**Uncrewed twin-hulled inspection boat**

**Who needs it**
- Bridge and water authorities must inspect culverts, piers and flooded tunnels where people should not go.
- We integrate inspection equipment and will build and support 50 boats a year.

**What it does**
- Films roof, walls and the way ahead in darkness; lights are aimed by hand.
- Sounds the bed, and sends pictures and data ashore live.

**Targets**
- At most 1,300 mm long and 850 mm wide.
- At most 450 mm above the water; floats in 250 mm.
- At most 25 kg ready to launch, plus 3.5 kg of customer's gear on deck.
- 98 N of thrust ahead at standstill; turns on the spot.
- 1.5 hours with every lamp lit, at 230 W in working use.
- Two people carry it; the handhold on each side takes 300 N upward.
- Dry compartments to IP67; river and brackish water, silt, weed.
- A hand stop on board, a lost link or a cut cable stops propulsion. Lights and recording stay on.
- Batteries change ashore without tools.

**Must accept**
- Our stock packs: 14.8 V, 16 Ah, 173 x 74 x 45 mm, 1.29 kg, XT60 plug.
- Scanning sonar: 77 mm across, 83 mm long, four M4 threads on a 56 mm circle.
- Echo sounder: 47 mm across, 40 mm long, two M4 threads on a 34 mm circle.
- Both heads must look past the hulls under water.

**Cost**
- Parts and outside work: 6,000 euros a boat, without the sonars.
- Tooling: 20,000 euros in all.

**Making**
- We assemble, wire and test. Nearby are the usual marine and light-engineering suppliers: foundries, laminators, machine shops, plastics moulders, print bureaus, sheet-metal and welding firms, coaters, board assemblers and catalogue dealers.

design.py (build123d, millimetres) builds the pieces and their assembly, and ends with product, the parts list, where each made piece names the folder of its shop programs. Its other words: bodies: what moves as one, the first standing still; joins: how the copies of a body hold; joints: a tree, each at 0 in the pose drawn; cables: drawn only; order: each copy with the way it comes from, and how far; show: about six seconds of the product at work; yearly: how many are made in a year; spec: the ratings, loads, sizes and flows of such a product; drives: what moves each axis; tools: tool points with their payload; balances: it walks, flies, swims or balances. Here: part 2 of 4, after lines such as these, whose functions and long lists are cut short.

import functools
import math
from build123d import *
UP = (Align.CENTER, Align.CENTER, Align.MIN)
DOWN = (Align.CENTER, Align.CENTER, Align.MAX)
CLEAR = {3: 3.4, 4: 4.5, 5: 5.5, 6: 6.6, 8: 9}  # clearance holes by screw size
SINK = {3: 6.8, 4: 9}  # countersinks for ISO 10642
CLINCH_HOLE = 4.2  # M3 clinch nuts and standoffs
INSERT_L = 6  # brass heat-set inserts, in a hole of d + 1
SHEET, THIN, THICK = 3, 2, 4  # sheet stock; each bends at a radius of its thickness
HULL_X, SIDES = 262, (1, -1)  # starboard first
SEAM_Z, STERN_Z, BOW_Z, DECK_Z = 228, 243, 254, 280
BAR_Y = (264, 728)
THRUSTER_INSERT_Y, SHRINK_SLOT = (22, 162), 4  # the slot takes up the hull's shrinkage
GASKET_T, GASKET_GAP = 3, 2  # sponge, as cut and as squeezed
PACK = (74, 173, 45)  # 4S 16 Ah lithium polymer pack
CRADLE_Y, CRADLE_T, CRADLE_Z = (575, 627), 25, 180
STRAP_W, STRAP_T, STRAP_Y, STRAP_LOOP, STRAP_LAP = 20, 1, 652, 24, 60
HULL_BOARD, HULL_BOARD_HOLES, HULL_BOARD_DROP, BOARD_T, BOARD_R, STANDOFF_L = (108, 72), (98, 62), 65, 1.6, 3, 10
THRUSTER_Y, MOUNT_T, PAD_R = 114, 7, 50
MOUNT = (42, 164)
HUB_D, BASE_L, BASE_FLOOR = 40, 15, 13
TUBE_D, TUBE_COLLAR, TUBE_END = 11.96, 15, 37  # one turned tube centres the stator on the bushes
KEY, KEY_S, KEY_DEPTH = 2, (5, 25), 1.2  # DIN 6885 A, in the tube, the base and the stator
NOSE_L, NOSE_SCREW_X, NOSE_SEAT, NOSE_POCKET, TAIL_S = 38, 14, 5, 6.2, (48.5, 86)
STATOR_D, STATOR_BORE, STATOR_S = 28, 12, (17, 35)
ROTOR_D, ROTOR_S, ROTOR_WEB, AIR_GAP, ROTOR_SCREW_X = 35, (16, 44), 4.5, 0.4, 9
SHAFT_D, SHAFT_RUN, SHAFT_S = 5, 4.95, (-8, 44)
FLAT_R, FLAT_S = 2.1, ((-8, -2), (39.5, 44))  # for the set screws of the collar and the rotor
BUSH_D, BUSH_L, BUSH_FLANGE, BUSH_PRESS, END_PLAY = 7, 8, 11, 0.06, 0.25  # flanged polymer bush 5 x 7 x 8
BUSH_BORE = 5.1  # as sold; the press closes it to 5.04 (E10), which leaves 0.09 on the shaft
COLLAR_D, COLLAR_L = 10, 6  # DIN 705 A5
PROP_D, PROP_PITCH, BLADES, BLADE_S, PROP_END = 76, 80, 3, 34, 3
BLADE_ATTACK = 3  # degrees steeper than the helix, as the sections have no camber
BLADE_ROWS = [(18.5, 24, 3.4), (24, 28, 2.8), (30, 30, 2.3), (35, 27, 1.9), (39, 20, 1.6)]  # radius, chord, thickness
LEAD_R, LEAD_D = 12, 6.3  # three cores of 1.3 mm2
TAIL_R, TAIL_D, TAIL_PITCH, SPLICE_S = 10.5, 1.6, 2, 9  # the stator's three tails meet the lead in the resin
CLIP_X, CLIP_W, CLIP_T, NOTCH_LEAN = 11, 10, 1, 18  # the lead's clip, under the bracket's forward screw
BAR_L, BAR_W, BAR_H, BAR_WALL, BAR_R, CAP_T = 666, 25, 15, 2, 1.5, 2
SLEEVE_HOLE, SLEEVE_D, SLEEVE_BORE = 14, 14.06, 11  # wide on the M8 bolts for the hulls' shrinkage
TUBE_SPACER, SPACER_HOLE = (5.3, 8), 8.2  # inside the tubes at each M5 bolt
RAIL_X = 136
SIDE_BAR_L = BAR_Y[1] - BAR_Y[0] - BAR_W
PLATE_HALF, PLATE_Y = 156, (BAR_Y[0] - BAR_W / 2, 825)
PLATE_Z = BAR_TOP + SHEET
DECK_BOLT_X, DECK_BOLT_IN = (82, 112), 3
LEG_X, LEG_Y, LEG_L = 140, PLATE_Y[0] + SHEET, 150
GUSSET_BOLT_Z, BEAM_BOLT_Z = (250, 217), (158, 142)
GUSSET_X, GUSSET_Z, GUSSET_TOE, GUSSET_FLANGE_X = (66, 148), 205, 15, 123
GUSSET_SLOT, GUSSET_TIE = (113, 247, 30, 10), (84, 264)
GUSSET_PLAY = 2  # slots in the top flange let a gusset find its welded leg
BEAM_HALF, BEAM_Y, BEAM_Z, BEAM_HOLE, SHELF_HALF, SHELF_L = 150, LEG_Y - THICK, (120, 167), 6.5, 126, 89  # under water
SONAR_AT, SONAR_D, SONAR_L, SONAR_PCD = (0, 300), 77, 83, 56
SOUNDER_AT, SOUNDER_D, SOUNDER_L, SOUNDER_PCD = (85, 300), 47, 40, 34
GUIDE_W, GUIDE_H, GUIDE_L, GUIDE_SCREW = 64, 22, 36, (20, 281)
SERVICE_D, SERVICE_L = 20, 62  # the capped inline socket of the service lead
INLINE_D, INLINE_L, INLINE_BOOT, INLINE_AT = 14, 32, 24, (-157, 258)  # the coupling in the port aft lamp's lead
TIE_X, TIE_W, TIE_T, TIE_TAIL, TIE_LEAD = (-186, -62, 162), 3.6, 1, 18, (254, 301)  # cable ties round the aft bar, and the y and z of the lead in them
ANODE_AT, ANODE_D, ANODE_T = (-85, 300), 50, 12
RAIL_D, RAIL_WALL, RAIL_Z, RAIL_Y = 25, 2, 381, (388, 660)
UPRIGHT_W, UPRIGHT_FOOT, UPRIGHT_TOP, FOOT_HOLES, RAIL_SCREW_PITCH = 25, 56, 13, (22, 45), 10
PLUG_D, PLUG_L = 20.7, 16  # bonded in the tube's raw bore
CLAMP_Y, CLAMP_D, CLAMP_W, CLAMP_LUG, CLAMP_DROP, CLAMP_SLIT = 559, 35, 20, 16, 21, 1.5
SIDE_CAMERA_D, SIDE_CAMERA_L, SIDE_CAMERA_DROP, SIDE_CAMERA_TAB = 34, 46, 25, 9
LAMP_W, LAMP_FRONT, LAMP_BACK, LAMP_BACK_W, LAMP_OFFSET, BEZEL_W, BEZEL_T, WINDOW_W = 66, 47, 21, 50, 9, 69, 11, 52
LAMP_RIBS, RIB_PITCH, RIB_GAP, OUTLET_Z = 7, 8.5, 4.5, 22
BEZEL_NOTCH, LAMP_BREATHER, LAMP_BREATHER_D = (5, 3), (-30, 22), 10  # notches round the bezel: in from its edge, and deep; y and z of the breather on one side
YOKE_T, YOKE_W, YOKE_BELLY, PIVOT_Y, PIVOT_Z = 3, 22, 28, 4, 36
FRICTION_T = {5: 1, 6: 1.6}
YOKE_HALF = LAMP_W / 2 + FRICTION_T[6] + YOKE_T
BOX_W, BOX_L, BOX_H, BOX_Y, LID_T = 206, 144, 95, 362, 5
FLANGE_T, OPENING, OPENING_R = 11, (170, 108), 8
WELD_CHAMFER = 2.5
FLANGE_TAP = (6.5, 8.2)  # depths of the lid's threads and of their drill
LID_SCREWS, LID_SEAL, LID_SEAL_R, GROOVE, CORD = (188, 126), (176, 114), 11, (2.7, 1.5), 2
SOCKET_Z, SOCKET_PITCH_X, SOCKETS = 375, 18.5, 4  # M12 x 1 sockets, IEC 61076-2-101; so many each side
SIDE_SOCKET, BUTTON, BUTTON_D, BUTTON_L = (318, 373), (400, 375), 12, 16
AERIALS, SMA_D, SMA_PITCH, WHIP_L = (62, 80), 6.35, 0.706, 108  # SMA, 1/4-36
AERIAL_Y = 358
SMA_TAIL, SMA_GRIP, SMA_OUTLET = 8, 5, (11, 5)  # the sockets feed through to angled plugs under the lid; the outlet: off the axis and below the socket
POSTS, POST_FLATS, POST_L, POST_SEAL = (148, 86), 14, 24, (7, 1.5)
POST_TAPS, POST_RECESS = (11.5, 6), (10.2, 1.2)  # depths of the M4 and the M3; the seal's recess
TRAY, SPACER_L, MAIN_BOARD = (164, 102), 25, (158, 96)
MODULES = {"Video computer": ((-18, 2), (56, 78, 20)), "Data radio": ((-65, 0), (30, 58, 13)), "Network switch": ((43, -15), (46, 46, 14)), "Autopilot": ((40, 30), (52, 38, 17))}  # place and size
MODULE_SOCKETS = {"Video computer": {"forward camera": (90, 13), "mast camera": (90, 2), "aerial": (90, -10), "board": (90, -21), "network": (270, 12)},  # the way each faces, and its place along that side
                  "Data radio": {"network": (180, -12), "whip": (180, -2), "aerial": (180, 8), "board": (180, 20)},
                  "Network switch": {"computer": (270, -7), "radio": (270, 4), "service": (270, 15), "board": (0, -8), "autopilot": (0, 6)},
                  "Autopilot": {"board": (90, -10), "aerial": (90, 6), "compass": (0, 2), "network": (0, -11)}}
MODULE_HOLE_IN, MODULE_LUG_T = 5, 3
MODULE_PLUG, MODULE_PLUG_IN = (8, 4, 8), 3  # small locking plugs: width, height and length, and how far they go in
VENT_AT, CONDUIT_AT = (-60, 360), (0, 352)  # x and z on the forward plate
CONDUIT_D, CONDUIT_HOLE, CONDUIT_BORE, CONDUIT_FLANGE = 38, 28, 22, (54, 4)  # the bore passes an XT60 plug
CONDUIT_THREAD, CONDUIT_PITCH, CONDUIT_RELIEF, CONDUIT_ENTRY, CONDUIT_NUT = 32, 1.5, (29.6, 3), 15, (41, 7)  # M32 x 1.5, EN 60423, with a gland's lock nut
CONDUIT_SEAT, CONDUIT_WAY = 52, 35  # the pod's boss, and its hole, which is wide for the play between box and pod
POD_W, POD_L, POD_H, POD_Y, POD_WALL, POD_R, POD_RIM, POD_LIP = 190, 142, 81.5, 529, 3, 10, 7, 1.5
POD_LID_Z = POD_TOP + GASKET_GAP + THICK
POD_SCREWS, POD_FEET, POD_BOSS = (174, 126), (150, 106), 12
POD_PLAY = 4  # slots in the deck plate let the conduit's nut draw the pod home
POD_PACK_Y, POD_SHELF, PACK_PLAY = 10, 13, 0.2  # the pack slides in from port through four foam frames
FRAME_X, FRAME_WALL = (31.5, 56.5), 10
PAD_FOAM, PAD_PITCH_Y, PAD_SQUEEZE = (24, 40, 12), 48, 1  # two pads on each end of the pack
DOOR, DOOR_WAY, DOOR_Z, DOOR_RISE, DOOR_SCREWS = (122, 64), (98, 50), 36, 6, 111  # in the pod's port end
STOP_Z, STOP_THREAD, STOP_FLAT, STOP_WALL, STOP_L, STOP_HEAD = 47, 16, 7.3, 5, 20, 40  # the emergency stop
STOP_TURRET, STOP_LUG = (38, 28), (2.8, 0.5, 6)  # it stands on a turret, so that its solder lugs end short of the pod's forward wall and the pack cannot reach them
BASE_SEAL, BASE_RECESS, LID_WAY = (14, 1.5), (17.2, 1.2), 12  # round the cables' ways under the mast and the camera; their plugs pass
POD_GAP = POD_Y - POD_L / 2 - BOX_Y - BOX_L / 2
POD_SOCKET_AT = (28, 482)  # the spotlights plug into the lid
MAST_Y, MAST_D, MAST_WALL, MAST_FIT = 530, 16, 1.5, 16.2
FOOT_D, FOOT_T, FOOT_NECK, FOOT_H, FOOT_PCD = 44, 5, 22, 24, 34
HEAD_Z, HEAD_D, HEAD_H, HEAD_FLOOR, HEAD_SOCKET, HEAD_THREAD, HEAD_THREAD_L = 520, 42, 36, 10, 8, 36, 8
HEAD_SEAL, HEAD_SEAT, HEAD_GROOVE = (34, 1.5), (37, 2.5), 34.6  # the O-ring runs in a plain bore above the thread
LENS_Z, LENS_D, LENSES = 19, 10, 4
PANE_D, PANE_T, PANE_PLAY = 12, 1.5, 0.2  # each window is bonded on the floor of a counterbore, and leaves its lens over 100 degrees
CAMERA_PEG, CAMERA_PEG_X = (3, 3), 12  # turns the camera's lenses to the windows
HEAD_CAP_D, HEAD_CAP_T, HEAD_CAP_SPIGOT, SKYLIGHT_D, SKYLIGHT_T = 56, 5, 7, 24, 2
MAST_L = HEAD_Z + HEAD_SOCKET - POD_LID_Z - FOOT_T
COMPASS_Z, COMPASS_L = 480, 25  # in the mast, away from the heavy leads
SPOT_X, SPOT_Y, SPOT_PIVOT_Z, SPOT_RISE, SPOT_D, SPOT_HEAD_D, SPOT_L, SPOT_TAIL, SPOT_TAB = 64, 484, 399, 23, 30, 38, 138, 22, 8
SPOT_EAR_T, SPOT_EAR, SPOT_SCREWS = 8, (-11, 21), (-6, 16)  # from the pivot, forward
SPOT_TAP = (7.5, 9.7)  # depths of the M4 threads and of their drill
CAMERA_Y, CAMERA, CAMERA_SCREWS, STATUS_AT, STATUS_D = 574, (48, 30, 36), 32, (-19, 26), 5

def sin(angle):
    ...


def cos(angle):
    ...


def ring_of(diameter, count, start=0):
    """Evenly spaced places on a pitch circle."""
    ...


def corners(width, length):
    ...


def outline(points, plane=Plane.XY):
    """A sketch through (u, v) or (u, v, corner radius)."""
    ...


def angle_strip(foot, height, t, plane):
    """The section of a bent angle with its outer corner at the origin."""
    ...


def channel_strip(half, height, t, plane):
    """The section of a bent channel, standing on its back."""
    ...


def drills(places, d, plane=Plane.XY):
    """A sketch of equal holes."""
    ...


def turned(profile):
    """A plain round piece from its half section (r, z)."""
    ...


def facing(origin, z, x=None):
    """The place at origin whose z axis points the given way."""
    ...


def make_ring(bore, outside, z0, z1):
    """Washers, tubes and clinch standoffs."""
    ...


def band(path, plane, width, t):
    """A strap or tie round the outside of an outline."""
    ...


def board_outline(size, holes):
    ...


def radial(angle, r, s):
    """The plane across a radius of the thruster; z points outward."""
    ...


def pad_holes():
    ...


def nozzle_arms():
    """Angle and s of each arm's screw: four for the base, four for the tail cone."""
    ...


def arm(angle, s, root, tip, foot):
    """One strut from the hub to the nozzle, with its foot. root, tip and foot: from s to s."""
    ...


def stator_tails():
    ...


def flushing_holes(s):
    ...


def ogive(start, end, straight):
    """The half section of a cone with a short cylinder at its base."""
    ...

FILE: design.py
def make_nose_cone():
    with BuildPart() as nose:
        revolve(ogive(0, -NOSE_L, 8), Axis.Z)
        Cylinder(7.5, 2 - SHAFT_S[0], align=DOWN, mode=Mode.SUBTRACT)  # room for the collar
        extrude(drills([(s * NOSE_SCREW_X, 0) for s in SIDES], 3.2), amount=-NOSE_SEAT, mode=Mode.SUBTRACT)
        with BuildSketch(Plane.XY.offset(-NOSE_SEAT)), PolarLocations(NOSE_SCREW_X + HUB_D / 4, 2):
            SlotCenterToCenter(HUB_D / 2, NOSE_POCKET)  # the screws' pockets are open to the flank, so that they leave no thin skin
        extrude(amount=NOSE_SEAT - NOSE_L, mode=Mode.SUBTRACT)
        with BuildSketch(Plane.XY), Locations((10 * sin(NOTCH_LEAN), LEAD_R + 10 * cos(NOTCH_LEAN))):
            SlotCenterToCenter(20, LEAD_D + 1, rotation=90 - NOTCH_LEAN)  # the motor lead leaves by this notch, toward its clip
        extrude(amount=-NOSE_L, mode=Mode.SUBTRACT)
    return nose.part


def make_tail_cone():
    arms = [arm(angle, s, (s - 6, s + 7), (s - 4.5, s + 5), (s - 6, s + 5.5)) for angle, s in nozzle_arms()[4:]]
    with BuildPart() as tail:
        revolve(ogive(*TAIL_S, 8), Axis.Z)
        add(arms)
        with Locations((0, 0, TAIL_S[0])):
            Cone(HUB_D / 2 - 3, HUB_D / 2 - 7, 18, align=UP, mode=Mode.SUBTRACT)
    return tail.part


@functools.cache
def make_starboard_propeller():
    """Three right-handed blades, set at an angle of attack to one helix, on a hub that covers the rotor."""
    with BuildPart() as blade:
        for r, chord, thick in BLADE_ROWS:
            with BuildSketch(radial(0, r, BLADE_S)):
                Ellipse(chord / 2, thick / 2, rotation=math.degrees(math.atan(PROP_PITCH / (2 * math.pi * r))) + BLADE_ATTACK - 90)
        loft()
        Cylinder(PROP_D / 2, 2 * ROTOR_S[1], align=UP, mode=Mode.INTERSECT)
    with BuildPart() as prop:
        with Locations((0, 0, ROTOR_S[0])):
            Cylinder(HUB_D / 2, ROTOR_S[1] + PROP_END - ROTOR_S[0], align=UP)
        with PolarLocations(0, BLADES):
            add(blade.part)
        Cylinder(ROTOR_D / 2 + 0.15, ROTOR_S[1], align=UP, mode=Mode.SUBTRACT)
        chamfer(prop.edges().filter_by(GeomType.CIRCLE).group_by(Axis.Z)[0].sort_by(SortBy.RADIUS)[0], 0.5)
        extrude(drills([(s * ROTOR_SCREW_X, 0) for s in SIDES], CLEAR[3], Plane.XY.offset(ROTOR_S[1])), amount=PROP_END, mode=Mode.SUBTRACT)
        extrude(flushing_holes(ROTOR_S[1]), amount=PROP_END, mode=Mode.SUBTRACT)
    return prop.part


def make_port_propeller():
    return mirror(make_starboard_propeller(), Plane.XZ)


def make_stator():
    with BuildPart() as stator:
        with BuildSketch(Plane.XY.offset(STATOR_S[0])):
            Circle(STATOR_D / 2)
            with PolarLocations(STATOR_D / 2, 12):
                Rectangle(3, 1.6, mode=Mode.SUBTRACT)  # twelve slots
            Circle(STATOR_BORE / 2, mode=Mode.SUBTRACT)
            with Locations((0, -STATOR_BORE / 2)):
                Rectangle(KEY + 0.1, KEY + 0.2, mode=Mode.SUBTRACT)
        extrude(amount=STATOR_S[1] - STATOR_S[0])
        revolve(outline([(8, STATOR_S[0] - 2.5, 1.5), (12.3, STATOR_S[0] - 2.5, 1.5), (12.3, STATOR_S[1] + 2.5, 1.5), (8, STATOR_S[1] + 2.5, 1.5)], Plane.XZ), Axis.Z)  # coated windings
        extrude(stator_tails(), amount=STATOR_S[0] - SPLICE_S)
    return stator.part


def make_rotor():
    front, back, magnets = *ROTOR_S, STATOR_D / 2 + AIR_GAP
    web, thrust_face = back - ROTOR_WEB, TUBE_END + 1 + END_PLAY
    with BuildPart() as rotor:
        revolve(outline([(magnets, front), (ROTOR_D / 2, front), (ROTOR_D / 2, back), (SHAFT_D / 2, back), (SHAFT_D / 2, thrust_face), (5, thrust_face), (5, web), (magnets, web)], Plane.XZ), Axis.Z)
        with Locations((0, 0, front)), PolarLocations(magnets, 14):
            Box(3.6, 1, STATOR_S[1] + 1 - front, align=UP, mode=Mode.SUBTRACT)  # between the fourteen magnets
        extrude(drills([(s * ROTOR_SCREW_X, 0) for s in SIDES], 3, Plane.XY.offset(web)), amount=ROTOR_WEB, mode=Mode.SUBTRACT)
        extrude(flushing_holes(web), amount=ROTOR_WEB, mode=Mode.SUBTRACT)
        extrude(drills([(0, back - ROTOR_WEB / 2)], 3, Plane.XZ), amount=ROTOR_D, mode=Mode.SUBTRACT)  # for the set screw
    return rotor.part


def shaft_profile():
    (front, back), r = SHAFT_S, SHAFT_RUN / 2
    return [(0, front), (r - 0.3, front), (r, front + 0.3), (r, back - 0.3), (r - 0.3, back), (0, back)]


def make_propeller_shaft():
    with BuildPart() as shaft:
        revolve(outline(shaft_profile(), Plane.XZ), Axis.Z)
        for start, end in FLAT_S:
            with Locations((0, -FLAT_R, start)):
                Box(SHAFT_D, 1, end - start, align=(Align.CENTER, Align.MAX, Align.MIN), mode=Mode.SUBTRACT)
    return shaft.part


def make_bush():
    r = (BUSH_D + BUSH_PRESS) / 2
    return turned([(BUSH_BORE / 2, 1), (BUSH_FLANGE / 2, 1), (BUSH_FLANGE / 2, 0), (r, 0), (r, 1.4 - BUSH_L), (r - 0.3, 1 - BUSH_L), (BUSH_BORE / 2, 1 - BUSH_L)])


def make_collar():
    with BuildPart() as collar:
        Cylinder(COLLAR_D / 2, COLLAR_L)
        Hole(SHAFT_D / 2)
        extrude(drills([(0, 0)], 3, Plane.XZ), amount=COLLAR_D, mode=Mode.SUBTRACT)
    return collar.part


def mount_holes():
    """In the thruster bracket: the nozzle's four screws, and the two into the hull."""
    middle = sum(THRUSTER_INSERT_Y) / 2
    return [(x, THRUSTER_Y - s - middle) for x, s in pad_holes()], [(0, y - middle) for y in THRUSTER_INSERT_Y]


def make_thruster_bracket():
    pad, hull = mount_holes()
    with BuildPart() as bracket:
        with BuildSketch():
            with BuildLine():
                half, tip, end = MOUNT[0] / 2, 9, MOUNT[1] / 2 - 9
                flank = ThreePointArc((tip, -end), (half, 0), (tip, end))
                TangentArc(flank @ 1, (-tip, end), tangent=flank % 1)
                flank = ThreePointArc((-tip, end), (-half, 0), (-tip, -end))
                TangentArc(flank @ 1, (tip, -end), tangent=flank % 1)
            make_face()
        extrude(amount=-MOUNT_T)
        with Locations(*pad):
            CounterSinkHole(CLEAR[3] / 2, SINK[3] / 2, MOUNT_T, 90)
        with BuildSketch():
            with Locations(hull[0]):
                Circle(CLEAR[5] / 2)
            with Locations(hull[1]):
                SlotCenterToCenter(SHRINK_SLOT, CLEAR[5], rotation=90)
        extrude(amount=-MOUNT_T, mode=Mode.SUBTRACT)
    return bracket.part


# ---------------------------------------------------------------- frame

def tube(length):
    """The frame's rectangular tube, lying along x on z = 0."""
    with BuildPart() as bar:
        with BuildSketch(Plane.YZ), Locations((0, BAR_H / 2)):
            RectangleRounded(BAR_W, BAR_H, BAR_R)
            Rectangle(BAR_W - 2 * BAR_WALL, BAR_H - 2 * BAR_WALL, mode=Mode.SUBTRACT)
        extrude(amount=length / 2, both=True)
    return bar.part


def cross_bar_holes():
    return [(s * x, DECK_BOLT_IN) for s in SIDES for x in DECK_BOLT_X]


def upright_bolts():
    """The y of the bolts in the feet of a rail's two uprights."""
    return [RAIL_Y[0] - d for d in FOOT_HOLES] + [RAIL_Y[1] + d for d in FOOT_HOLES]


def side_bar_holes():
    return [(y - sum(BAR_Y) / 2, 0) for y in upright_bolts()]


def leg_holes():
    return [(z - DECK_Z + LEG_L / 2, 0) for z in GUSSET_BOLT_Z + BEAM_BOLT_Z]


def drilled_tube(length, holes, sleeves=()):
    stock = tube(length)
    with BuildPart() as bar:
        add(stock)
        extrude(drills(holes, CLEAR[5]), amount=BAR_H, mode=Mode.SUBTRACT)
        extrude(drills(holes, SPACER_HOLE, Plane.XY.offset(BAR_H)), amount=-BAR_WALL, mode=Mode.SUBTRACT)  # the spacers drop in from this side
        if sleeves:
            extrude(drills(sleeves, SLEEVE_HOLE), amount=BAR_H, mode=Mode.SUBTRACT)
    return bar.part


def make_cross_bar():
    return drilled_tube(BAR_L, cross_bar_holes(), [(s * HULL_X, 0) for s in SIDES])


def make_side_bar():
    return drilled_tube(SIDE_BAR_L, side_bar_holes())


def make_leg():
    return drilled_tube(LEG_L, leg_holes())


def sleeve_profile():
    r, bore = SLEEVE_D / 2, SLEEVE_BORE / 2
    return [(bore, 0), (r - 0.4, 0), (r, 0.4), (r, BAR_H - 0.4), (r - 0.4, BAR_H), (bore, BAR_H)]


def make_crush_sleeve():
    return turned(sleeve_profile())


def make_bar_cap():
    with BuildPart() as cap:
        with BuildSketch():
            RectangleRounded(BAR_W, BAR_H, BAR_R)
        extrude(amount=CAP_T)
        chamfer(cap.edges().group_by(Axis.Z)[-1], 1)
        with BuildSketch():
            Rectangle(BAR_W - 2 * BAR_WALL + 0.04, BAR_H - 2 * BAR_WALL + 0.04)
            Rectangle(BAR_W - 2 * BAR_WALL - 3, BAR_H - 2 * BAR_WALL - 3, mode=Mode.SUBTRACT)
        extrude(amount=-11)
    return cap.part


def deck_bolts():
    """Through the aft bar and the gussets, through the forward bar, and through the side bars and the uprights."""
    return ([(x, BAR_Y[0] + y) for x, y in cross_bar_holes()], [(x, BAR_Y[1] - y) for x, y in cross_bar_holes()], [(s * RAIL_X, y) for s in SIDES for y in upright_bolts()])


def guide_screws():
    return [(s * GUIDE_SCREW[0], GUIDE_SCREW[1]) for s in SIDES]


def make_deck_plate():
    with BuildPart() as plate:
        with BuildSketch():
            with Locations((0, sum(PLATE_Y) / 2)):
                RectangleRounded(2 * PLATE_HALF, PLATE_Y[1] - PLATE_Y[0], 6)
            with Locations((0, BOX_Y), (0, POD_Y)):
                RectangleRounded(120, 100, 15, mode=Mode.SUBTRACT)  # lightening under the box and the pod
        extrude(amount=SHEET)
        extrude(drills(sum(deck_bolts(), []), CLEAR[5]), amount=SHEET, mode=Mode.SUBTRACT)
        extrude(drills([(x, BOX_Y + y) for x, y in corners(*POSTS)], CLEAR[4]), amount=SHEET, mode=Mode.SUBTRACT)
        with BuildSketch(), Locations((0, POD_Y)), GridLocations(*POD_FEET, 2, 2):
            SlotCenterToCenter(POD_PLAY, CLEAR[4], rotation=90)
        extrude(amount=SHEET, mode=Mode.SUBTRACT)
        extrude(drills(guide_screws(), 3), amount=SHEET, mode=Mode.SUBTRACT)
        with BuildSketch(), Locations((TIE_X[1], BAR_Y[0] + BAR_W / 2 + TIE_T)):
            RectangleRounded(TIE_W + 4, 5, 1)  # for a cable tie
        extrude(amount=SHEET, mode=Mode.SUBTRACT)
    return plate.part


def make_starboard_gusset():
    """Braces a leg against the aft bar; its top is folded under the bar. The origin lies on the bar's lower aft edge."""
    (inner, outer), drop, fold = GUSSET_X, DECK_Z - GUSSET_Z, 2 * SHEET + 2
    face = [(inner, 0), (inner, -fold - 2), (outer - GUSSET_TOE, -drop, 2), (outer, -drop, 2), (outer, -fold, 2), (GUSSET_FLANGE_X, -fold, 1.5), (GUSSET_FLANGE_X, 0)]
    slope = math.degrees(math.atan2(drop - fold, outer - GUSSET_TOE - inner))
    with BuildPart() as plate:
        extrude(angle_strip(BAR_W, drop, SHEET, Plane((0, 0, 0), x_dir=(0, 1, 0), z_dir=(-1, 0, 0))), amount=outer, both=True)
        extrude(outline(face, Plane.XZ), amount=-BAR_W, mode=Mode.INTERSECT)
        fillet(plate.edges().filter_by(Axis.Z).group_by(Axis.Y)[-1], 3)
        with BuildSketch(Plane.XZ):
            with Locations((GUSSET_SLOT[0], GUSSET_SLOT[1] - DECK_Z)):
                RectangleRounded(*GUSSET_SLOT[2:], 2, rotation=-slope)
            with Locations(*[(LEG_X, z - DECK_Z) for z in GUSSET_BOLT_Z], (GUSSET_TIE[0], GUSSET_TIE[1] - DECK_Z)):
                Circle(CLEAR[5] / 2)
        extrude(amount=-SHEET, mode=Mode.SUBTRACT)
        with BuildSketch(), Locations(*[(x, BAR_W / 2 + DECK_BOLT_IN) for x in DECK_BOLT_X]):
            SlotCenterToCenter(GUSSET_PLAY, CLEAR[5], rotation=90)
        extrude(amount=-SHEET, mode=Mode.SUBTRACT)
    return plate.part


def make_port_gusset():
    return mirror(make_starboard_gusset(), Plane.YZ)


def sonar_screws():
    return [(SONAR_AT[0] + x, SONAR_AT[1] + y) for x, y in ring_of(SONAR_PCD, 4, 45)] + [(SOUNDER_AT[0] + x, SOUNDER_AT[1] + y) for x, y in ring_of(SOUNDER_PCD, 2)]


def make_sonar_beam():
    """Joins the legs under water, and carries the sonars under its shelf"""
    high, fold = BEAM_Z[1] - BEAM_Z[0], 2 * THICK + 4
    side = [(SHELF_HALF, 0), (SHELF_HALF, fold, 2), (BEAM_HALF, fold, 3), (BEAM_HALF, high, 3), (SHELF_HALF, high, 3), (SHELF_HALF - 20, 26, 10)]
    with BuildPart() as beam:
        extrude(angle_strip(SHELF_L, high, THICK, Plane.YZ), amount=BEAM_HALF, both=True)
        extrude(outline(side + [(-x, *rest) for x, *rest in side[::-1]], Plane.XZ), amount=-SHELF_L, mode=Mode.INTERSECT)
        fillet(beam.edges().filter_by(Axis.Z).group_by(Axis.Y)[-1], 25)
        extrude(drills([(s * LEG_X, z - BEAM_Z[0]) for s in SIDES for z in BEAM_BOLT_Z], BEAM_HOLE, Plane.XZ), amount=-THICK, mode=Mode.SUBTRACT)  # wide, for the welded legs
        extrude(drills([(x, y - BEAM_Y) for x, y in sonar_screws()], CLEAR[4]), amount=THICK, mode=Mode.SUBTRACT)
        extrude(drills([(x, y - BEAM_Y) for x, y in (SONAR_AT, SOUNDER_AT)], 18), amount=THICK, mode=Mode.SUBTRACT)
        extrude(drills([(ANODE_AT[0], ANODE_AT[1] - BEAM_Y)], CLEAR[5]), amount=THICK, mode=Mode.SUBTRACT)
    return beam.part


def sonar(d, length, pcd, count, start):
    """A potted head with a cable boss and tapped holes in its top."""
    with BuildPart() as head:
        revolve(outline([(0, 10), (6, 10), (7, 0), (d / 2, 0, 2), (d / 2, -0.55 * length), (d / 2 - 2, -0.55 * length - 2), (d / 2 - 2, -length, 8), (0, -length)], Plane.XZ), Axis.Z)
        extrude(drills(ring_of(pcd, count, start), 4), amount=-9, mode=Mode.SUBTRACT)
    return head.part


def make_scanning_sonar():
    return sonar(SONAR_D, SONAR_L, SONAR_PCD, 4, 45)


def make_echo_sounder():
    return sonar(SOUNDER_D, SOUNDER_L, SOUNDER_PCD, 2, 0)


def make_anode():
    """Wastes away in place of the beam and the legs"""
    return turned([(CLEAR[5] / 2, 0), (ANODE_D / 2, 0), (ANODE_D / 2 - 3, ANODE_T, 4), (CLEAR[5] / 2, ANODE_T)])


def make_cable_guide():
    with BuildPart() as guide:
        extrude(angle_strip(GUIDE_L, GUIDE_H, THIN, Plane.YZ), amount=GUIDE_W / 2, both=True)
        fillet(guide.edges().filter_by(Axis.Z).group_by(Axis.Y)[-1] + guide.edges().filter_by(Axis.Y).group_by(Axis.Z)[-1], 2)
        extrude(drills([(x, y - PLATE_Y[0]) for x, y in guide_screws()], CLEAR[3]), amount=THIN, mode=Mode.SUBTRACT)
        extrude(drills([(s * (GUIDE_W / 2 - 9), GUIDE_H - 9) for s in SIDES], CLEAR[4], Plane.XZ), amount=-THIN, mode=Mode.SUBTRACT)  # for cable ties
    return guide.part


def make_service_socket():
    r = SERVICE_D / 2
    return turned([(0, 0), (r - 1, 0, 3), (r - 1, 12), (r, 12), (r, 28), (r - 2, 28), (r - 2, SERVICE_L - 14), (4, SERVICE_L), (0, SERVICE_L)])


def make_inline_coupling():
    """The origin lies where its boot meets its ring."""
    r = INLINE_D / 2
    return turned([(0, -INLINE_BOOT), (3.2, -INLINE_BOOT), (r - 2, -4), (r - 2, 0), (r, 0, 1), (r, 18, 1), (r - 1.5, 18), (r - 1.5, INLINE_L - 6), (3.2, INLINE_L), (0, INLINE_L)])


def make_cable_tie():
    """Round the aft bar, the deck plate's edge and one lead; the origin lies under the bar's middle."""
    half, y, z = BAR_W / 2, TIE_LEAD[0] - BAR_Y[0], TIE_LEAD[1] - DECK_Z + 2.5
    with BuildPart() as tie:
        add(band([(-half, 0, 1), (half, 0, 1), (half, BAR_H + SHEET, 0.1), (y + 2, z + 0.5, 2), (-half, z + 0.5, 2)], Plane.YZ, TIE_W, TIE_T))
        with Locations((0, y + 2, z + 1)):
            Box(TIE_W + 2, 5, 4, align=UP)
            Box(TIE_W, TIE_T, TIE_TAIL, align=UP)
    return tie.part


# ---------------------------------------------------------------- rails

def make_rail_upright():
    """The origin lies under the face that the rail meets; the foot points along y."""
    rail = RAIL_Z - PLATE_Z
    with BuildPart() as upright:
        extrude(angle_strip(UPRIGHT_FOOT, rail + UPRIGHT_TOP, THICK, Plane.YZ), amount=UPRIGHT_W / 2, both=True)
        fillet(upright.edges().filter_by(Axis.Z).group_by(Axis.Y)[-1] + upright.edges().filter_by(Axis.Y).group_by(Axis.Z)[-1], 4)
        extrude(drills([(0, y) for y in FOOT_HOLES], CLEAR[5]), amount=THICK, mode=Mode.SUBTRACT)
        extrude(drills([(0, rail + s * RAIL_SCREW_PITCH / 2) for s in SIDES], CLEAR[4], Plane.XZ), amount=-THICK, mode=Mode.SUBTRACT)
    return upright.part


def make_rail():
    return make_ring(RAIL_D - 2 * RAIL_WALL, RAIL_D, 0, RAIL_Y[1] - RAIL_Y[0])


def rail_plug_profile():
    r = PLUG_D / 2
    return [(0, 0), (r - 0.3, 0), (r, -0.3), (r, 0.8 - PLUG_L), (r - 0.8, -PLUG_L), (0, -PLUG_L)]


def make_rail_plug():
    with BuildPart() as plug:
        revolve(outline(rail_plug_profile(), Plane.XZ), Axis.Z)
        extrude(drills([(0, s * RAIL_SCREW_PITCH / 2) for s in SIDES], 4), amount=-PLUG_L, mode=Mode.SUBTRACT)
    return plug.part


def make_rail_clamp():
    """A slit collar; one screw pinches it on the rail and holds the side camera."""
    with BuildPart() as clamp:
        with BuildSketch(Plane.XZ):
            Circle(CLAMP_D / 2)
            RectangleRounded(CLAMP_LUG, CLAMP_DROP + 6.5, 2, align=(Align.CENTER, Align.MAX))
            Circle(RAIL_D / 2 + 0.02, mode=Mode.SUBTRACT)
            Rectangle(CLAMP_SLIT, CLAMP_D, align=(Align.CENTER, Align.MAX), mode=Mode.SUBTRACT)
        extrude(amount=CLAMP_W / 2, both=True)
        with Locations(*[facing((0, s * CLAMP_W / 2, 0), (0, s, 0)) for s in SIDES]):
            Cone(RAIL_D / 2 - 0.2, RAIL_D / 2 + 0.8, 1, align=DOWN, mode=Mode.SUBTRACT)  # lead-in
        extrude(drills([(0, -CLAMP_DROP)], CLEAR[5], Plane.YZ), amount=CLAMP_LUG, both=True, mode=Mode.SUBTRACT)
    return clamp.part


def make_side_camera():
    """The origin lies on its tab, at the screw; it looks along x."""
    r, lens = SIDE_CAMERA_D / 2, SIDE_CAMERA_L / 2 - CLAMP_LUG / 2
    back = lens - SIDE_CAMERA_L
    with BuildPart() as camera:
        barrel = Plane((0, 0, -SIDE_CAMERA_DROP), x_dir=(1, 0, 0), z_dir=(0, -1, 0))
        revolve(outline([(back, 0), (back, r, 4), (lens, r, 1), (lens, r - 4), (lens - 3, r - 5), (lens - 3, 0)], barrel), Axis(barrel.origin, (1, 0, 0)))
        extrude(outline([(-7, -12), (7, -12), (7, 5, 4), (-7, 5, 4)], Plane.YZ), amount=SIDE_CAMERA_TAB)
        extrude(drills([(0, 0)], 5, Plane.YZ), amount=SIDE_CAMERA_TAB, mode=Mode.SUBTRACT)
    return camera.part


# ---------------------------------------------------------------- floodlights

def make_lamp_bracket():
    half, ear = YOKE_W / 2, 10
    with BuildPart() as yoke:
        extrude(channel_strip(YOKE_HALF, PIVOT_Z + ear, YOKE_T, Plane.XZ), amount=YOKE_W, both=True)
        extrude(outline([(-half, 0), (half, 0), (half, 14), (PIVOT_Y + ear, PIVOT_Z + ear, 8), (PIVOT_Y - ear, PIVOT_Z + ear, 8), (-half, 14)], Plane.YZ), amount=YOKE_HALF, both=True, mode=Mode.INTERSECT)
        belly = [(YOKE_HALF - 3 * YOKE_T, half), (10, YOKE_BELLY / 2, 20), (-10, YOKE_BELLY / 2, 20), (3 * YOKE_T - YOKE_HALF, half)]  # wider round the bolt
        extrude(outline(belly + [(-x, -y, *r) for x, y, *r in belly]), amount=YOKE_T)
        extrude(drills([(PIVOT_Y, PIVOT_Z)], CLEAR[6], Plane.YZ), amount=YOKE_HALF, both=True, mode=Mode.SUBTRACT)
        extrude(drills([(0, 0)], CLEAR[8]), amount=YOKE_T, mode=Mode.SUBTRACT)
    return yoke.part


def make_floodlight():
    """The finned body with its bezel. The origin lies on the pivot, and it shines along z."""
    half, back, neck = LAMP_W / 2, LAMP_BACK_W / 2, LAMP_FRONT - BEZEL_T
    middle, ribs_end = Plane((0, -LAMP_OFFSET, 0)), neck - 7
    with BuildPart() as lamp:
        extrude(outline([(y - LAMP_OFFSET, *rest) for y, *rest in ((-back, -LAMP_BACK, 5), (back, -LAMP_BACK, 5), (half, 8, 30), (half, neck), (-half, neck), (-half, 8, 30))], Plane.YZ), amount=half, both=True)
        with BuildSketch(middle.offset(-LAMP_BACK)):
            RectangleRounded(LAMP_W, LAMP_W + 0.2, 6)
        extrude(amount=LAMP_BACK + neck, mode=Mode.INTERSECT)
        with BuildSketch(middle.offset(ribs_end)):  # cooling ribs on all four sides
            with GridLocations(RIB_PITCH, LAMP_W, LAMP_RIBS, 2):
                Rectangle(RIB_GAP, 24)
            with GridLocations(LAMP_W, RIB_PITCH, 2, LAMP_RIBS - 2):
                Rectangle(8, RIB_GAP)
        extrude(amount=-LAMP_BACK - ribs_end, mode=Mode.SUBTRACT)
        with Locations((0, -LAMP_OFFSET, -LAMP_BACK)), GridLocations(RIB_PITCH, 1, LAMP_RIBS, 1):
            Box(RIB_GAP, LAMP_W, 10, align=UP, mode=Mode.SUBTRACT)
        with Locations(facing((0, half - LAMP_OFFSET + 1, OUTLET_Z), (0, 1, 0))):
            Cylinder(5, 14, align=DOWN)  # cable outlet
        Cylinder(8, LAMP_W, rotation=(0, 90, 0))  # pivot bosses
        with BuildSketch(middle.offset(neck)):
            RectangleRounded(BEZEL_W, BEZEL_W, 8)
        extrude(amount=BEZEL_T)
        chamfer(lamp.edges().group_by(Axis.Z)[-1], 2)
        with BuildSketch(middle.offset(LAMP_FRONT - 1)):
            RectangleRounded(WINDOW_W, WINDOW_W, 5)
        extrude(amount=-BEZEL_T - 1, mode=Mode.SUBTRACT)
        with BuildSketch(middle.offset(LAMP_FRONT)):  # the bezel laps over the lens
            RectangleRounded(WINDOW_W - 2, WINDOW_W - 2, 4)
        extrude(amount=-1, mode=Mode.SUBTRACT)
        with BuildSketch(middle.offset(LAMP_FRONT)), PolarLocations(BEZEL_W / 2, 4), GridLocations(1, RIB_PITCH, 1, LAMP_RIBS - 1):
            Rectangle(2 * BEZEL_NOTCH[0], RIB_GAP)
        extrude(amount=-BEZEL_NOTCH[1], mode=Mode.SUBTRACT)
        with BuildSketch(middle.offset(LAMP_FRONT)), GridLocations(BEZEL_W - 12.5, BEZEL_W - 12.5, 2, 2):  # the heads of the bezel's screws, in their counterbores
            Circle(2.25)
            Circle(1.9, mode=Mode.SUBTRACT)
            RegularPolygon(0.75, 6, major_radius=False)
        extrude(amount=-1.5, mode=Mode.SUBTRACT)
        with Locations(facing((-half - 0.5, *LAMP_BREATHER), (-1, 0, 0))):
            Cylinder(LAMP_BREATHER_D / 2, 5, align=DOWN)
        with Locations(*[facing((s * half, 0, 0), (s, 0, 0)) for s in SIDES]):
            Cylinder(3, 10, align=DOWN, mode=Mode.SUBTRACT)
    return lamp.part


def make_floodlight_leds():
    """Six LEDs on a metal-core board, in their reflector."""
    with BuildPart() as leds:
        with BuildSketch():
            RectangleRounded(WINDOW_W, WINDOW_W, 5)
        extrude(amount=BEZEL_T - 2.3)
        with Locations((0, 0, 2)), GridLocations(16, 22, 3, 2):
            Cone(3, 7.5, BEZEL_T - 4, align=UP, mode=Mode.SUBTRACT)
            Cylinder(2, 1.5, align=UP)
    return leds.part


def make_floodlight_lens():
    with BuildPart() as lens:
        with BuildSketch():
            RectangleRounded(WINDOW_W, WINDOW_W, 5)
        extrude(amount=3)
    return lens.part


# ---------------------------------------------------------------- electronics box: the origin lies under its middle

def make_box_shell():
    with BuildPart() as shell:
        extrude(channel_strip(BOX_W / 2, BOX_H, SHEET, Plane.XZ), amount=BOX_L / 2 - THICK, both=True)
        extrude(drills(corners(*POSTS), CLEAR[4]), amount=SHEET, mode=Mode.SUBTRACT)
        extrude(drills([(SIDE_SOCKET[0] - BOX_Y, SIDE_SOCKET[1] - PLATE_Z)], 16, Plane.YZ), amount=BOX_W, both=True, mode=Mode.SUBTRACT)  # M16 x 1
        extrude(drills([(BUTTON[0] - BOX_Y, BUTTON[1] - PLATE_Z)], BUTTON_D, Plane.YZ), amount=BOX_W, mode=Mode.SUBTRACT)  # M12 x 1
    return shell.part

def socket_row():
    return [k * SOCKET_PITCH_X for k in range(-SOCKETS, SOCKETS + 1) if k]


def end_plate(holes):
    """Lies flat: x across the box, y up it."""
    with BuildPart() as plate:
        extrude(outline([(-BOX_W / 2, 0, 2 * SHEET), (BOX_W / 2, 0, 2 * SHEET), (BOX_W / 2, BOX_H), (-BOX_W / 2, BOX_H)]), amount=THICK)
        for x, z, d in holes:
            extrude(drills([(x, z - PLATE_Z)], d), amount=THICK, mode=Mode.SUBTRACT)
    return plate.part


def make_box_aft_plate():
    return end_plate([(x, SOCKET_Z, 12) for x in socket_row()])


def make_box_forward_plate():
    return end_plate([(*VENT_AT, 12), (*CONDUIT_AT, CONDUIT_HOLE)])


def lid_screws():
    w, l = LID_SCREWS
    return [(w * (k / 3 - 0.5), s * l / 2) for k in range(4) for s in SIDES] + [(s * w / 2, k * l / 6) for k in SIDES for s in SIDES]


def aerial_places():
    """The whip's place first."""
    return [(-x, AERIAL_Y - BOX_Y + y) for x, y in corners(*AERIALS)]


def make_box_flange():
    with BuildPart() as flange:
        with BuildSketch():
            Rectangle(BOX_W - 2 * SHEET, BOX_L - 2 * THICK)
            RectangleRounded(*OPENING, OPENING_R, mode=Mode.SUBTRACT)
        extrude(amount=-FLANGE_T)
        chamfer(flange.faces().sort_by(Axis.Z)[-1].outer_wire().edges(), WELD_CHAMFER)  # the weld fills it, and is dressed flush
        extrude(drills(lid_screws(), 3), amount=-FLANGE_TAP[0], mode=Mode.SUBTRACT)
        extrude(drills(lid_screws(), 2.5), amount=0.7 - FLANGE_TAP[1], mode=Mode.SUBTRACT)
    return flange.part


def make_box_lid():
    with BuildPart() as lid:
        with BuildSketch():
            RectangleRounded(BOX_W, BOX_L, 2)
        extrude(amount=LID_T)
        with BuildSketch():  # groove for the cord
            RectangleRounded(LID_SEAL[0] + GROOVE[0], LID_SEAL[1] + GROOVE[0], LID_SEAL_R + GROOVE[0] / 2)
            RectangleRounded(LID_SEAL[0] - GROOVE[0], LID_SEAL[1] - GROOVE[0], LID_SEAL_R - GROOVE[0] / 2, mode=Mode.SUBTRACT)
        extrude(amount=GROOVE[1], mode=Mode.SUBTRACT)
        with Locations(*[(x, y, LID_T) for x, y in lid_screws()]):
            CounterSinkHole(CLEAR[3] / 2, SINK[3] / 2, LID_T, 90)
        extrude(drills(aerial_places(), SMA_D), amount=LID_T, mode=Mode.SUBTRACT)
    return lid.part


def make_lid_seal():
    with BuildSketch() as line:
        RectangleRounded(*LID_SEAL, LID_SEAL_R)
    path = line.wire()
    with BuildPart() as seal:
        with BuildSketch(Plane(path @ 0, z_dir=path % 0)):
            Circle(CORD / 2)
        sweep(path=path)
    return seal.part


def make_box_post():
    """Hexagonal for a spanner, and blind at both ends, so that the screws from below let no water in"""
    (seat, deep), (low, high) = POST_RECESS, POST_TAPS
    with BuildPart() as post:
        with BuildSketch():
            RegularPolygon(POST_FLATS / 2, 6, major_radius=False)
        extrude(amount=POST_L)
        for d, depth in ((seat, deep), (4, low), (3.3, low + 1.5)):
            Cylinder(d / 2, depth, align=UP, mode=Mode.SUBTRACT)
        with Locations((0, 0, POST_L)):
            for d, depth in ((3, high), (2.5, high + 1)):
                Cylinder(d / 2, depth, align=DOWN, mode=Mode.SUBTRACT)
    return post.part


def module_holes(size):
    return [(s * (size[0] / 2 - MODULE_HOLE_IN), s * (size[1] / 2 - MODULE_HOLE_IN)) for s in SIDES]


def module_screws():
    return [(x0 + x, y0 + y) for (x0, y0), size in MODULES.values() for x, y in module_holes(size)]


def make_tray():
    """Carries the modules, and leads their heat to the posts"""
    with BuildPart() as tray:
        with BuildSketch():
            RectangleRounded(*TRAY, OPENING_R)
        extrude(amount=THIN)
        extrude(drills(corners(*POSTS), CLEAR[3]), amount=THIN, mode=Mode.SUBTRACT)
        extrude(drills(module_screws(), CLINCH_HOLE), amount=THIN, mode=Mode.SUBTRACT)
    return tray.part


def module_socket(name, socket):
    """A socket's mouth on its module; z points out of it."""
    (w, l, h), (turn, along) = MODULES[name][1], MODULE_SOCKETS[name][socket]
    x, y = round(cos(turn)), round(sin(turn))
    return facing((x * w / 2 if x else along, y * l / 2 if y else along, h / 2), (x, y, 0))


def make_module(name):
    """A cased module with two screw lugs, and its sockets in its sides; computer and radio have finned tops."""
    size = MODULES[name][1]
    with BuildPart() as module:
        Box(*size, align=UP)
        fillet(module.edges().filter_by(Axis.Z), 3)
        with Locations(*[(x, y, MODULE_LUG_T) for x, y in module_holes(size)]):
            Box(2 * MODULE_HOLE_IN, 2 * MODULE_HOLE_IN, size[2], align=UP, mode=Mode.SUBTRACT)
        if name in ("Video computer", "Data radio"):
            with Locations((0, 0, size[2])), GridLocations(1, 6, 1, int(size[1] / 6) - 4):
                Box(size[0], 3.5, size[2] / 5, align=DOWN, mode=Mode.SUBTRACT)
        with Locations(*[module_socket(name, socket) for socket in MODULE_SOCKETS[name]]):
            Box(*MODULE_PLUG[:2], MODULE_PLUG_IN, align=DOWN, mode=Mode.SUBTRACT)
        extrude(drills(module_holes(size), CLEAR[3]), amount=MODULE_LUG_T, mode=Mode.SUBTRACT)
    return module.part


def make_module_plug():
    with BuildPart() as plug, Locations((0, 0, -MODULE_PLUG_IN)):
        Box(*MODULE_PLUG, align=UP)
    return plug.part


def make_spacer():
    with BuildPart() as spacer:
        with BuildSketch():
            RegularPolygon(2.75, 6, major_radius=False)
        extrude(amount=SPACER_L)
        Cylinder(1.5, 6, align=DOWN)
        with Locations((0, 0, SPACER_L)):
            Cylinder(1.5, 7, align=DOWN, mode=Mode.SUBTRACT)
    return spacer.part


def make_payload_board():
    with BuildPart() as board:
        extrude(board_outline(MAIN_BOARD, POSTS), amount=BOARD_T)
    return board.part


def make_power_button():
    """Short behind the wall, so that the tray passes it."""
    return turned([(0, -BUTTON_L), (5, -BUTTON_L), (5, -10), (BUTTON_D / 2, -10), (BUTTON_D / 2, 0), (8, 0), (8, 2), (6, 2), (6, 4, 1), (0, 4)])


def make_aerial_socket():
    with BuildPart() as socket:
        with BuildSketch():
            RegularPolygon(4, 6, major_radius=False)
        extrude(amount=2)
        with Locations((0, 0, -LID_T - SMA_TAIL)):
            Cylinder(SMA_D / 2, LID_T + SMA_TAIL + 9, align=UP)
    return socket.part


def make_aerial_plug():
    """The origin lies at the socket's end, and the lead leaves along x; its nut turns by itself, and is drawn as one with it"""
    reach, drop = SMA_OUTLET
    with BuildPart() as plug:
        with BuildSketch(Plane.XY.offset(SMA_GRIP)):
            RegularPolygon(4, 6, major_radius=False)
        extrude(amount=-SMA_GRIP - 2)
        Cylinder(3, drop + 3, align=DOWN)
        with Locations(facing((0, 0, -drop), (1, 0, 0))):
            Cylinder(2, reach, align=UP)
        Cylinder(SMA_D / 2, SMA_GRIP, align=UP, mode=Mode.SUBTRACT)
    return plug.part


def make_whip():
    return turned([(SMA_D / 2, 0), (5, 0), (5, 22), (3.4, 26), (2.5, WHIP_L - 6), (3.2, WHIP_L - 5), (3.2, WHIP_L - 2, 1.5), (0, WHIP_L - 2), (0, 7), (SMA_D / 2, 7)])


def conduit_profile():
    """From the box's end: a pilot, the body, the gasket's flange, and a threaded spigot on which a nut draws the pod's wall against it."""
    bore, r, pilot, flange, spigot, relief = CONDUIT_BORE / 2, CONDUIT_D / 2, CONDUIT_HOLE / 2 - 0.15, CONDUIT_FLANGE[0] / 2, CONDUIT_THREAD / 2, CONDUIT_RELIEF[0] / 2
    face, end = POD_GAP - GASKET_GAP, POD_GAP + CONDUIT_ENTRY
    back, run_out = face - CONDUIT_FLANGE[1], face + CONDUIT_RELIEF[1]
    return [(bore + 0.5, -THICK), (pilot - 0.4, -THICK), (pilot, 0.4 - THICK), (pilot, 0), (r, 0), (r, back), (flange, back), (flange, face), (relief, face), (relief, run_out), (spigot, run_out),
            (spigot, end - 1), (spigot - 1, end), (bore + 0.5, end), (bore, end - 0.5), (bore, 0.5 - THICK)]


def make_conduit():
    """Carries the leads between the box and the pod"""
    return turned(conduit_profile())


def make_conduit_gasket():
    return make_ring(CONDUIT_WAY, CONDUIT_SEAT - 2 * (POD_LIP + 0.4), 0, GASKET_T)


# ---------------------------------------------------------------- battery pod, mast and spotlights: the pod's origin lies under its middle

def pod_screws():
    return corners(*POD_SCREWS) + corners(POD_SCREWS[0] / 2.5, POD_SCREWS[1])


def pod_mouth(plane=Plane.XY):
    """The pod's opening, between the rim and the bosses of the lid's screws."""
    with BuildSketch(plane) as mouth:
        RectangleRounded(POD_W - 2 * POD_RIM, POD_L - 2 * POD_RIM, POD_R)
        with Locations(*pod_screws()):
            Circle(POD_BOSS / 2, mode=Mode.SUBTRACT)
    return mouth.sketch


def door_seat():
    """The face that the door's gasket lies on; z points out of the pod."""
    return Plane((-POD_W / 2 - DOOR_RISE, 0, DOOR_Z), x_dir=(0, -1, 0), z_dir=(-1, 0, 0))


def door_outline(inset, plane=Plane.XY):
    with BuildSketch(plane) as sketch:
        RectangleRounded(DOOR[0] - 2 * inset, DOOR[1] - 2 * inset, POD_R - inset)
    return sketch.sketch


def door_screws():
    return [(s * DOOR_SCREWS / 2, 0) for s in SIDES]


def stop_seat():
    return Plane((0, POD_L / 2 + STOP_TURRET[1], STOP_Z), x_dir=(1, 0, 0), z_dir=(0, 1, 0))


def stop_section(play, plane=Plane.XY):
    with BuildSketch(plane) as sketch:
        Circle(STOP_THREAD / 2 + play)
        with Locations((0, STOP_FLAT + play)):
            Rectangle(STOP_THREAD, 2, align=(Align.CENTER, Align.MIN), mode=Mode.SUBTRACT)
    return sketch.sketch


def make_battery_pod():
    wall = Plane((CONDUIT_AT[0], -POD_L / 2, CONDUIT_AT[1] - PLATE_Z), x_dir=(1, 0, 0), z_dir=(0, 1, 0))
    with BuildPart() as pod:
        with BuildSketch():
            RectangleRounded(POD_W, POD_L, POD_R)
        extrude(amount=POD_H)
        with BuildSketch(Plane.XY.offset(POD_WALL)):
            RectangleRounded(POD_W - 2 * POD_WALL, POD_L - 2 * POD_WALL, POD_R - POD_WALL)
        extrude(amount=POD_H - POD_WALL - 12, mode=Mode.SUBTRACT)
        extrude(pod_mouth(Plane.XY.offset(POD_H)), amount=-12, mode=Mode.SUBTRACT)
        with BuildSketch(Plane.XY.offset(POD_H)):  # the lid seats on this lip, which sets the gasket's squeeze
            RectangleRounded(POD_W, POD_L, POD_R)
            offset(amount=-POD_LIP, mode=Mode.SUBTRACT)
        extrude(amount=GASKET_GAP)
        extrude(drills(pod_screws(), 4, Plane.XY.offset(POD_H)), amount=-INSERT_L - 2, mode=Mode.SUBTRACT)
        extrude(drills(corners(*POD_FEET), POD_BOSS), amount=INSERT_L + 6)
        extrude(drills(corners(*POD_FEET), 5), amount=INSERT_L + 2, mode=Mode.SUBTRACT)
        # The conduit's boss is as thick as the rim, so that the nut lies flat; a lip sets its gasket's squeeze
        extrude(drills([(0, 0)], CONDUIT_SEAT, wall), amount=POD_RIM)
        with BuildSketch(wall):
            Circle(CONDUIT_SEAT / 2)
            Circle(CONDUIT_SEAT / 2 - POD_LIP, mode=Mode.SUBTRACT)
        extrude(amount=-GASKET_GAP)
        extrude(drills([(0, 0)], CONDUIT_WAY, wall), amount=POD_RIM, mode=Mode.SUBTRACT)
        # The door's frame has a lip like the lid's
        extrude(door_outline(0, door_seat()), amount=-DOOR_RISE)
        with BuildSketch(door_seat()):
            add(door_outline(0))
            add(door_outline(POD_LIP), mode=Mode.SUBTRACT)
        extrude(amount=GASKET_GAP)
        with BuildSketch(door_seat()):
            RectangleRounded(*DOOR_WAY, 3)
        extrude(amount=-DOOR_RISE - POD_WALL, mode=Mode.SUBTRACT)
        extrude(drills(door_screws(), 5, door_seat()), amount=-INSERT_L - 1.5, mode=Mode.SUBTRACT)
        # The emergency stop's turret, on a web; the flat in its hole takes the twist of the release
        turret, reach = STOP_TURRET
        extrude(drills([(0, 0)], turret, stop_seat()), amount=-reach)
        extrude(outline([(POD_L / 2, 0), (POD_L / 2 + reach, STOP_Z - turret / 2), (POD_L / 2 + reach, STOP_Z), (POD_L / 2, STOP_Z)], Plane.YZ), amount=POD_WALL / 2, both=True)
        extrude(drills([(0, 0)], turret - 2 * POD_WALL, stop_seat().offset(-STOP_WALL)), amount=STOP_WALL - reach - POD_WALL, mode=Mode.SUBTRACT)
        extrude(stop_section(0.2, stop_seat()), amount=-STOP_WALL, mode=Mode.SUBTRACT)
    return pod.part


def make_battery_door():
    with BuildPart() as door:
        extrude(door_outline(0), amount=THICK)
        extrude(drills(door_screws(), CLEAR[4]), amount=THICK, mode=Mode.SUBTRACT)
    return door.part


def make_door_gasket():
    with BuildPart() as gasket:
        with BuildSketch():
            add(door_outline(POD_LIP + 0.4))
            RectangleRounded(*DOOR_WAY, 3, mode=Mode.SUBTRACT)
        extrude(amount=GASKET_T)
        extrude(drills(door_screws(), CLEAR[4]), amount=GASKET_T, mode=Mode.SUBTRACT)
    return gasket.part


def make_battery_frame():
    """Lies flat: x is forward and y is up. It stands on the pod's floor, against its forward wall and under its lid"""
    aft, fore, top, under_rim = POD_PACK_Y - PACK[0] / 2 - FRAME_WALL, POD_L / 2 - POD_WALL, POD_H + GASKET_GAP, POD_H - 13
    with BuildPart() as frame:
        extrude(outline([(aft, POD_WALL, 1), (fore, POD_WALL, 1), (fore, under_rim, 2), (fore - 13, under_rim, 2), (fore - 13, top, 2), (aft, top, 2)]), amount=CRADLE_T)
        with BuildSketch(), Locations((POD_PACK_Y, POD_SHELF + (PACK[2] + PACK_PLAY) / 2)):
            RectangleRounded(PACK[0] + 2 * PACK_PLAY, PACK[2] + PACK_PLAY, 2)
            RectangleRounded(STRAP_W + 4, PACK[2] + 4 * STRAP_T, 1)  # the strap's way
        extrude(amount=CRADLE_T, mode=Mode.SUBTRACT)
    return frame.part


def make_pull_strap():
    """Lengthwise round the payload pack, with a loop behind the door"""
    l, h = PACK[1] / 2, PACK[2]
    girth, loop = [(-l, 0, 3), (l, 0, 3), (l, h, 3), (-l, h, 3)], [(-l - STRAP_T, 5, 1), (-l - STRAP_T, h - 5, 1), (-l - 9, h - 8, 4), (-l - 9, 8, 4)]
    with BuildPart() as strap:
        add([band(path, Plane.XZ, STRAP_W, STRAP_T) for path in (girth, loop)])
    return strap.part


def make_stop_switch():
    with BuildPart() as switch:
        revolve(outline([(0, 0), (14, 0), (14, 3), (10, 12), (0, 12)], Plane.XZ), Axis.Z)
        extrude(stop_section(0), amount=-STOP_L)
        with Locations((0, 0, -STOP_L)), GridLocations(7, 7, 2, 2):
            Box(*STOP_LUG, align=DOWN)
    return switch.part


def make_stop_button():
    r = STOP_HEAD / 2
    return turned([(0, 12), (7, 12), (7, 17), (r, 17, 1), (r, 25, 4), (r / 2, 28, 30), (0, 28)])


def make_pod_gasket():
    with BuildPart() as gasket:
        with BuildSketch():
            inset = POD_LIP + 0.4
            RectangleRounded(POD_W - 2 * inset, POD_L - 2 * inset, POD_R - inset)
        extrude(amount=GASKET_T)
        extrude(pod_mouth(), amount=GASKET_T, mode=Mode.SUBTRACT)
        extrude(drills(pod_screws(), CLEAR[3]), amount=GASKET_T, mode=Mode.SUBTRACT)
    return gasket.part


def spot_bracket_place(side):
    """A spotlight's bracket stands on edge, outboard of its tab."""
    return facing((side * (SPOT_X + (SPOT_TAB + SPOT_EAR_T) / 2 + FRICTION_T[5]) - SPOT_EAR_T / 2, SPOT_Y, POD_LID_Z), (1, 0, 0))


def spot_screws():
    return [(spot_bracket_place(side) * Pos(x, 0, SPOT_EAR_T / 2)).position for side in SIDES for x in SPOT_SCREWS]


def mast_screws():
    return [(x, MAST_Y - POD_Y + y) for x, y in ring_of(FOOT_PCD, 4, 45)]


def camera_screws():
    return [(s * CAMERA_SCREWS / 2, CAMERA_Y - POD_Y) for s in SIDES]


def pod_sockets():
    return [(s * POD_SOCKET_AT[0], POD_SOCKET_AT[1] - POD_Y) for s in SIDES]


def lid_ways():
    return [(0, y - POD_Y) for y in (MAST_Y, CAMERA_Y)]


def make_pod_lid():
    with BuildPart() as lid:
        with BuildSketch():
            RectangleRounded(POD_W, POD_L, POD_R)
        extrude(amount=THICK)
        for places, d in ((pod_screws() + mast_screws() + camera_screws(), CLEAR[3]), ([(p.X, p.Y - POD_Y) for p in spot_screws()], CLEAR[4]), (pod_sockets(), 12), (lid_ways(), LID_WAY)):
            extrude(drills(places, d), amount=THICK, mode=Mode.SUBTRACT)
    return lid.part


def make_lid_bush():
    r = LID_WAY / 2 + 0.04
    return turned([(r - 1.2, -1.2, 0.8), (r + 1, -1.2), (r + 1, 0), (r, 0), (r, THICK - 1), (r - 0.4, THICK - 0.3), (r - 1.2, THICK - 0.3)])


def make_pack_pad():
    """The door holds the payload pack endwise between four of these"""
    with BuildPart() as pad:
        with BuildSketch():
            RectangleRounded(*PAD_FOAM[:2], 3)
        extrude(amount=PAD_FOAM[2])
    return pad.part


def mast_foot_profile():
    seat, deep = BASE_RECESS[0] / 2, BASE_RECESS[1]
    return [(seat, 0), (FOOT_D / 2 - 0.4, 0), (FOOT_D / 2, 0.4), (FOOT_D / 2, FOOT_T - 0.5), (FOOT_D / 2 - 0.5, FOOT_T), (FOOT_NECK / 2 + 1, FOOT_T), (FOOT_NECK / 2, FOOT_T + 1), (FOOT_NECK / 2, FOOT_H - 1), (FOOT_NECK / 2 - 1, FOOT_H),
            (MAST_FIT / 2 + 0.5, FOOT_H), (MAST_FIT / 2, FOOT_H - 0.5), (MAST_FIT / 2, FOOT_T), (LID_WAY / 2, FOOT_T), (LID_WAY / 2, deep), (seat, deep)]


def make_mast_foot():
    with BuildPart() as foot:
        revolve(outline(mast_foot_profile(), Plane.XZ), Axis.Z)
        extrude(drills(ring_of(FOOT_PCD, 4, 45), 3), amount=FOOT_T, mode=Mode.SUBTRACT)
    return foot.part


def make_mast():
    return make_ring(MAST_D - 2 * MAST_WALL, MAST_D, 0, MAST_L)


def make_compass():
    """Potted half round, so that the camera's plug passes it in the mast"""
    r = MAST_D / 2 - MAST_WALL - 0.1
    with BuildPart() as compass:
        Cylinder(r, COMPASS_L, align=UP)
        split(bisect_by=Plane.YZ)
    return compass.part


def head_profile():
    r, thread, seat, step = HEAD_D / 2, HEAD_THREAD / 2, HEAD_SEAT[0] / 2, HEAD_H - HEAD_SEAT[1]
    return [(MAST_FIT / 2 + 0.5, 0), (r - 1.5, 0), (r, 1.5), (r, HEAD_H), (seat + 0.3, HEAD_H), (seat, HEAD_H - 0.3), (seat, step), (thread, step), (thread, HEAD_H - HEAD_THREAD_L), (thread - 0.5, HEAD_H - HEAD_THREAD_L),
            (thread - 0.5, HEAD_FLOOR), (LID_WAY / 2, HEAD_FLOOR), (LID_WAY / 2, HEAD_SOCKET), (MAST_FIT / 2, HEAD_SOCKET), (MAST_FIT / 2, 0.5)]


def lens_seats():
    return [facing((x, y, LENS_Z), (x, y, 0), (0, 0, 1)) for x, y in ring_of(HEAD_D - 2, LENSES)]


def make_mast_head():
    with BuildPart() as head:
        revolve(outline(head_profile(), Plane.XZ), Axis.Z)
        with Locations(*lens_seats()):
            Cylinder(LENS_D / 2, 8, mode=Mode.SUBTRACT)
            Cylinder((PANE_D + PANE_PLAY) / 2, 2 * PANE_T, mode=Mode.SUBTRACT)
        extrude(drills([(CAMERA_PEG_X, 0)], CAMERA_PEG[0] + 0.2, Plane.XY.offset(HEAD_FLOOR)), amount=-CAMERA_PEG[1] - 1, mode=Mode.SUBTRACT)
    return head.part


def head_cap_profile():
    r, thread, window = HEAD_CAP_D / 2, HEAD_THREAD / 2, SKYLIGHT_D / 2 + 0.15
    return [(window - 4, -HEAD_CAP_SPIGOT), (thread - 0.7, -HEAD_CAP_SPIGOT), (thread, 0.7 - HEAD_CAP_SPIGOT), (thread, -2), (HEAD_GROOVE / 2, -2), (HEAD_GROOVE / 2, 0), (r - 0.5, 0), (r, 0.5), (r, HEAD_CAP_T - 1), (r - 1, HEAD_CAP_T),
            (window, HEAD_CAP_T), (window, HEAD_CAP_T - SKYLIGHT_T - 0.5), (window - 4, HEAD_CAP_T - SKYLIGHT_T - 0.5)]


def make_head_cap():
    return turned(head_cap_profile())


def make_window(d, t):
    with BuildPart() as window:
        Cylinder(d / 2, t, align=DOWN)
    return window.part


def make_panoramic_camera():
    """Four lenses round the horizon and one upward."""
    high = HEAD_H - HEAD_CAP_SPIGOT - HEAD_FLOOR - 1
    with BuildPart() as camera:
        Cylinder(HEAD_THREAD / 2 - 0.6, high, align=UP)
        Cylinder(6, high + 6, align=UP)
        extrude(drills([(CAMERA_PEG_X, 0)], CAMERA_PEG[0]), amount=-CAMERA_PEG[1])
        with Locations((0, 0, -HEAD_FLOOR)), Locations(*lens_seats()):
            Cylinder(3, 9, mode=Mode.SUBTRACT)
    return camera.part


def make_spot_bracket():
    """Lies flat: x is forward and y is up. Two screws come through the pod's lid into its lower edge."""
    pivot, (aft, fore) = SPOT_PIVOT_Z - POD_LID_Z, SPOT_EAR
    with BuildPart() as bracket:
        extrude(outline([(aft, 0, 1), (fore, 0, 1), (fore, pivot, 4), (5, pivot + 7, 6), (-4.5, pivot + 7, 6), (aft, pivot - 1, 4)]), amount=SPOT_EAR_T)
        extrude(drills([(0, pivot)], CLEAR[5]), amount=SPOT_EAR_T, mode=Mode.SUBTRACT)
        for d, depth in ((4, SPOT_TAP[0]), (3.3, SPOT_TAP[1] - 1)):
            extrude(drills([(x, SPOT_EAR_T / 2) for x in SPOT_SCREWS], d, Plane.XZ), amount=-depth, mode=Mode.SUBTRACT)
    return bracket.part
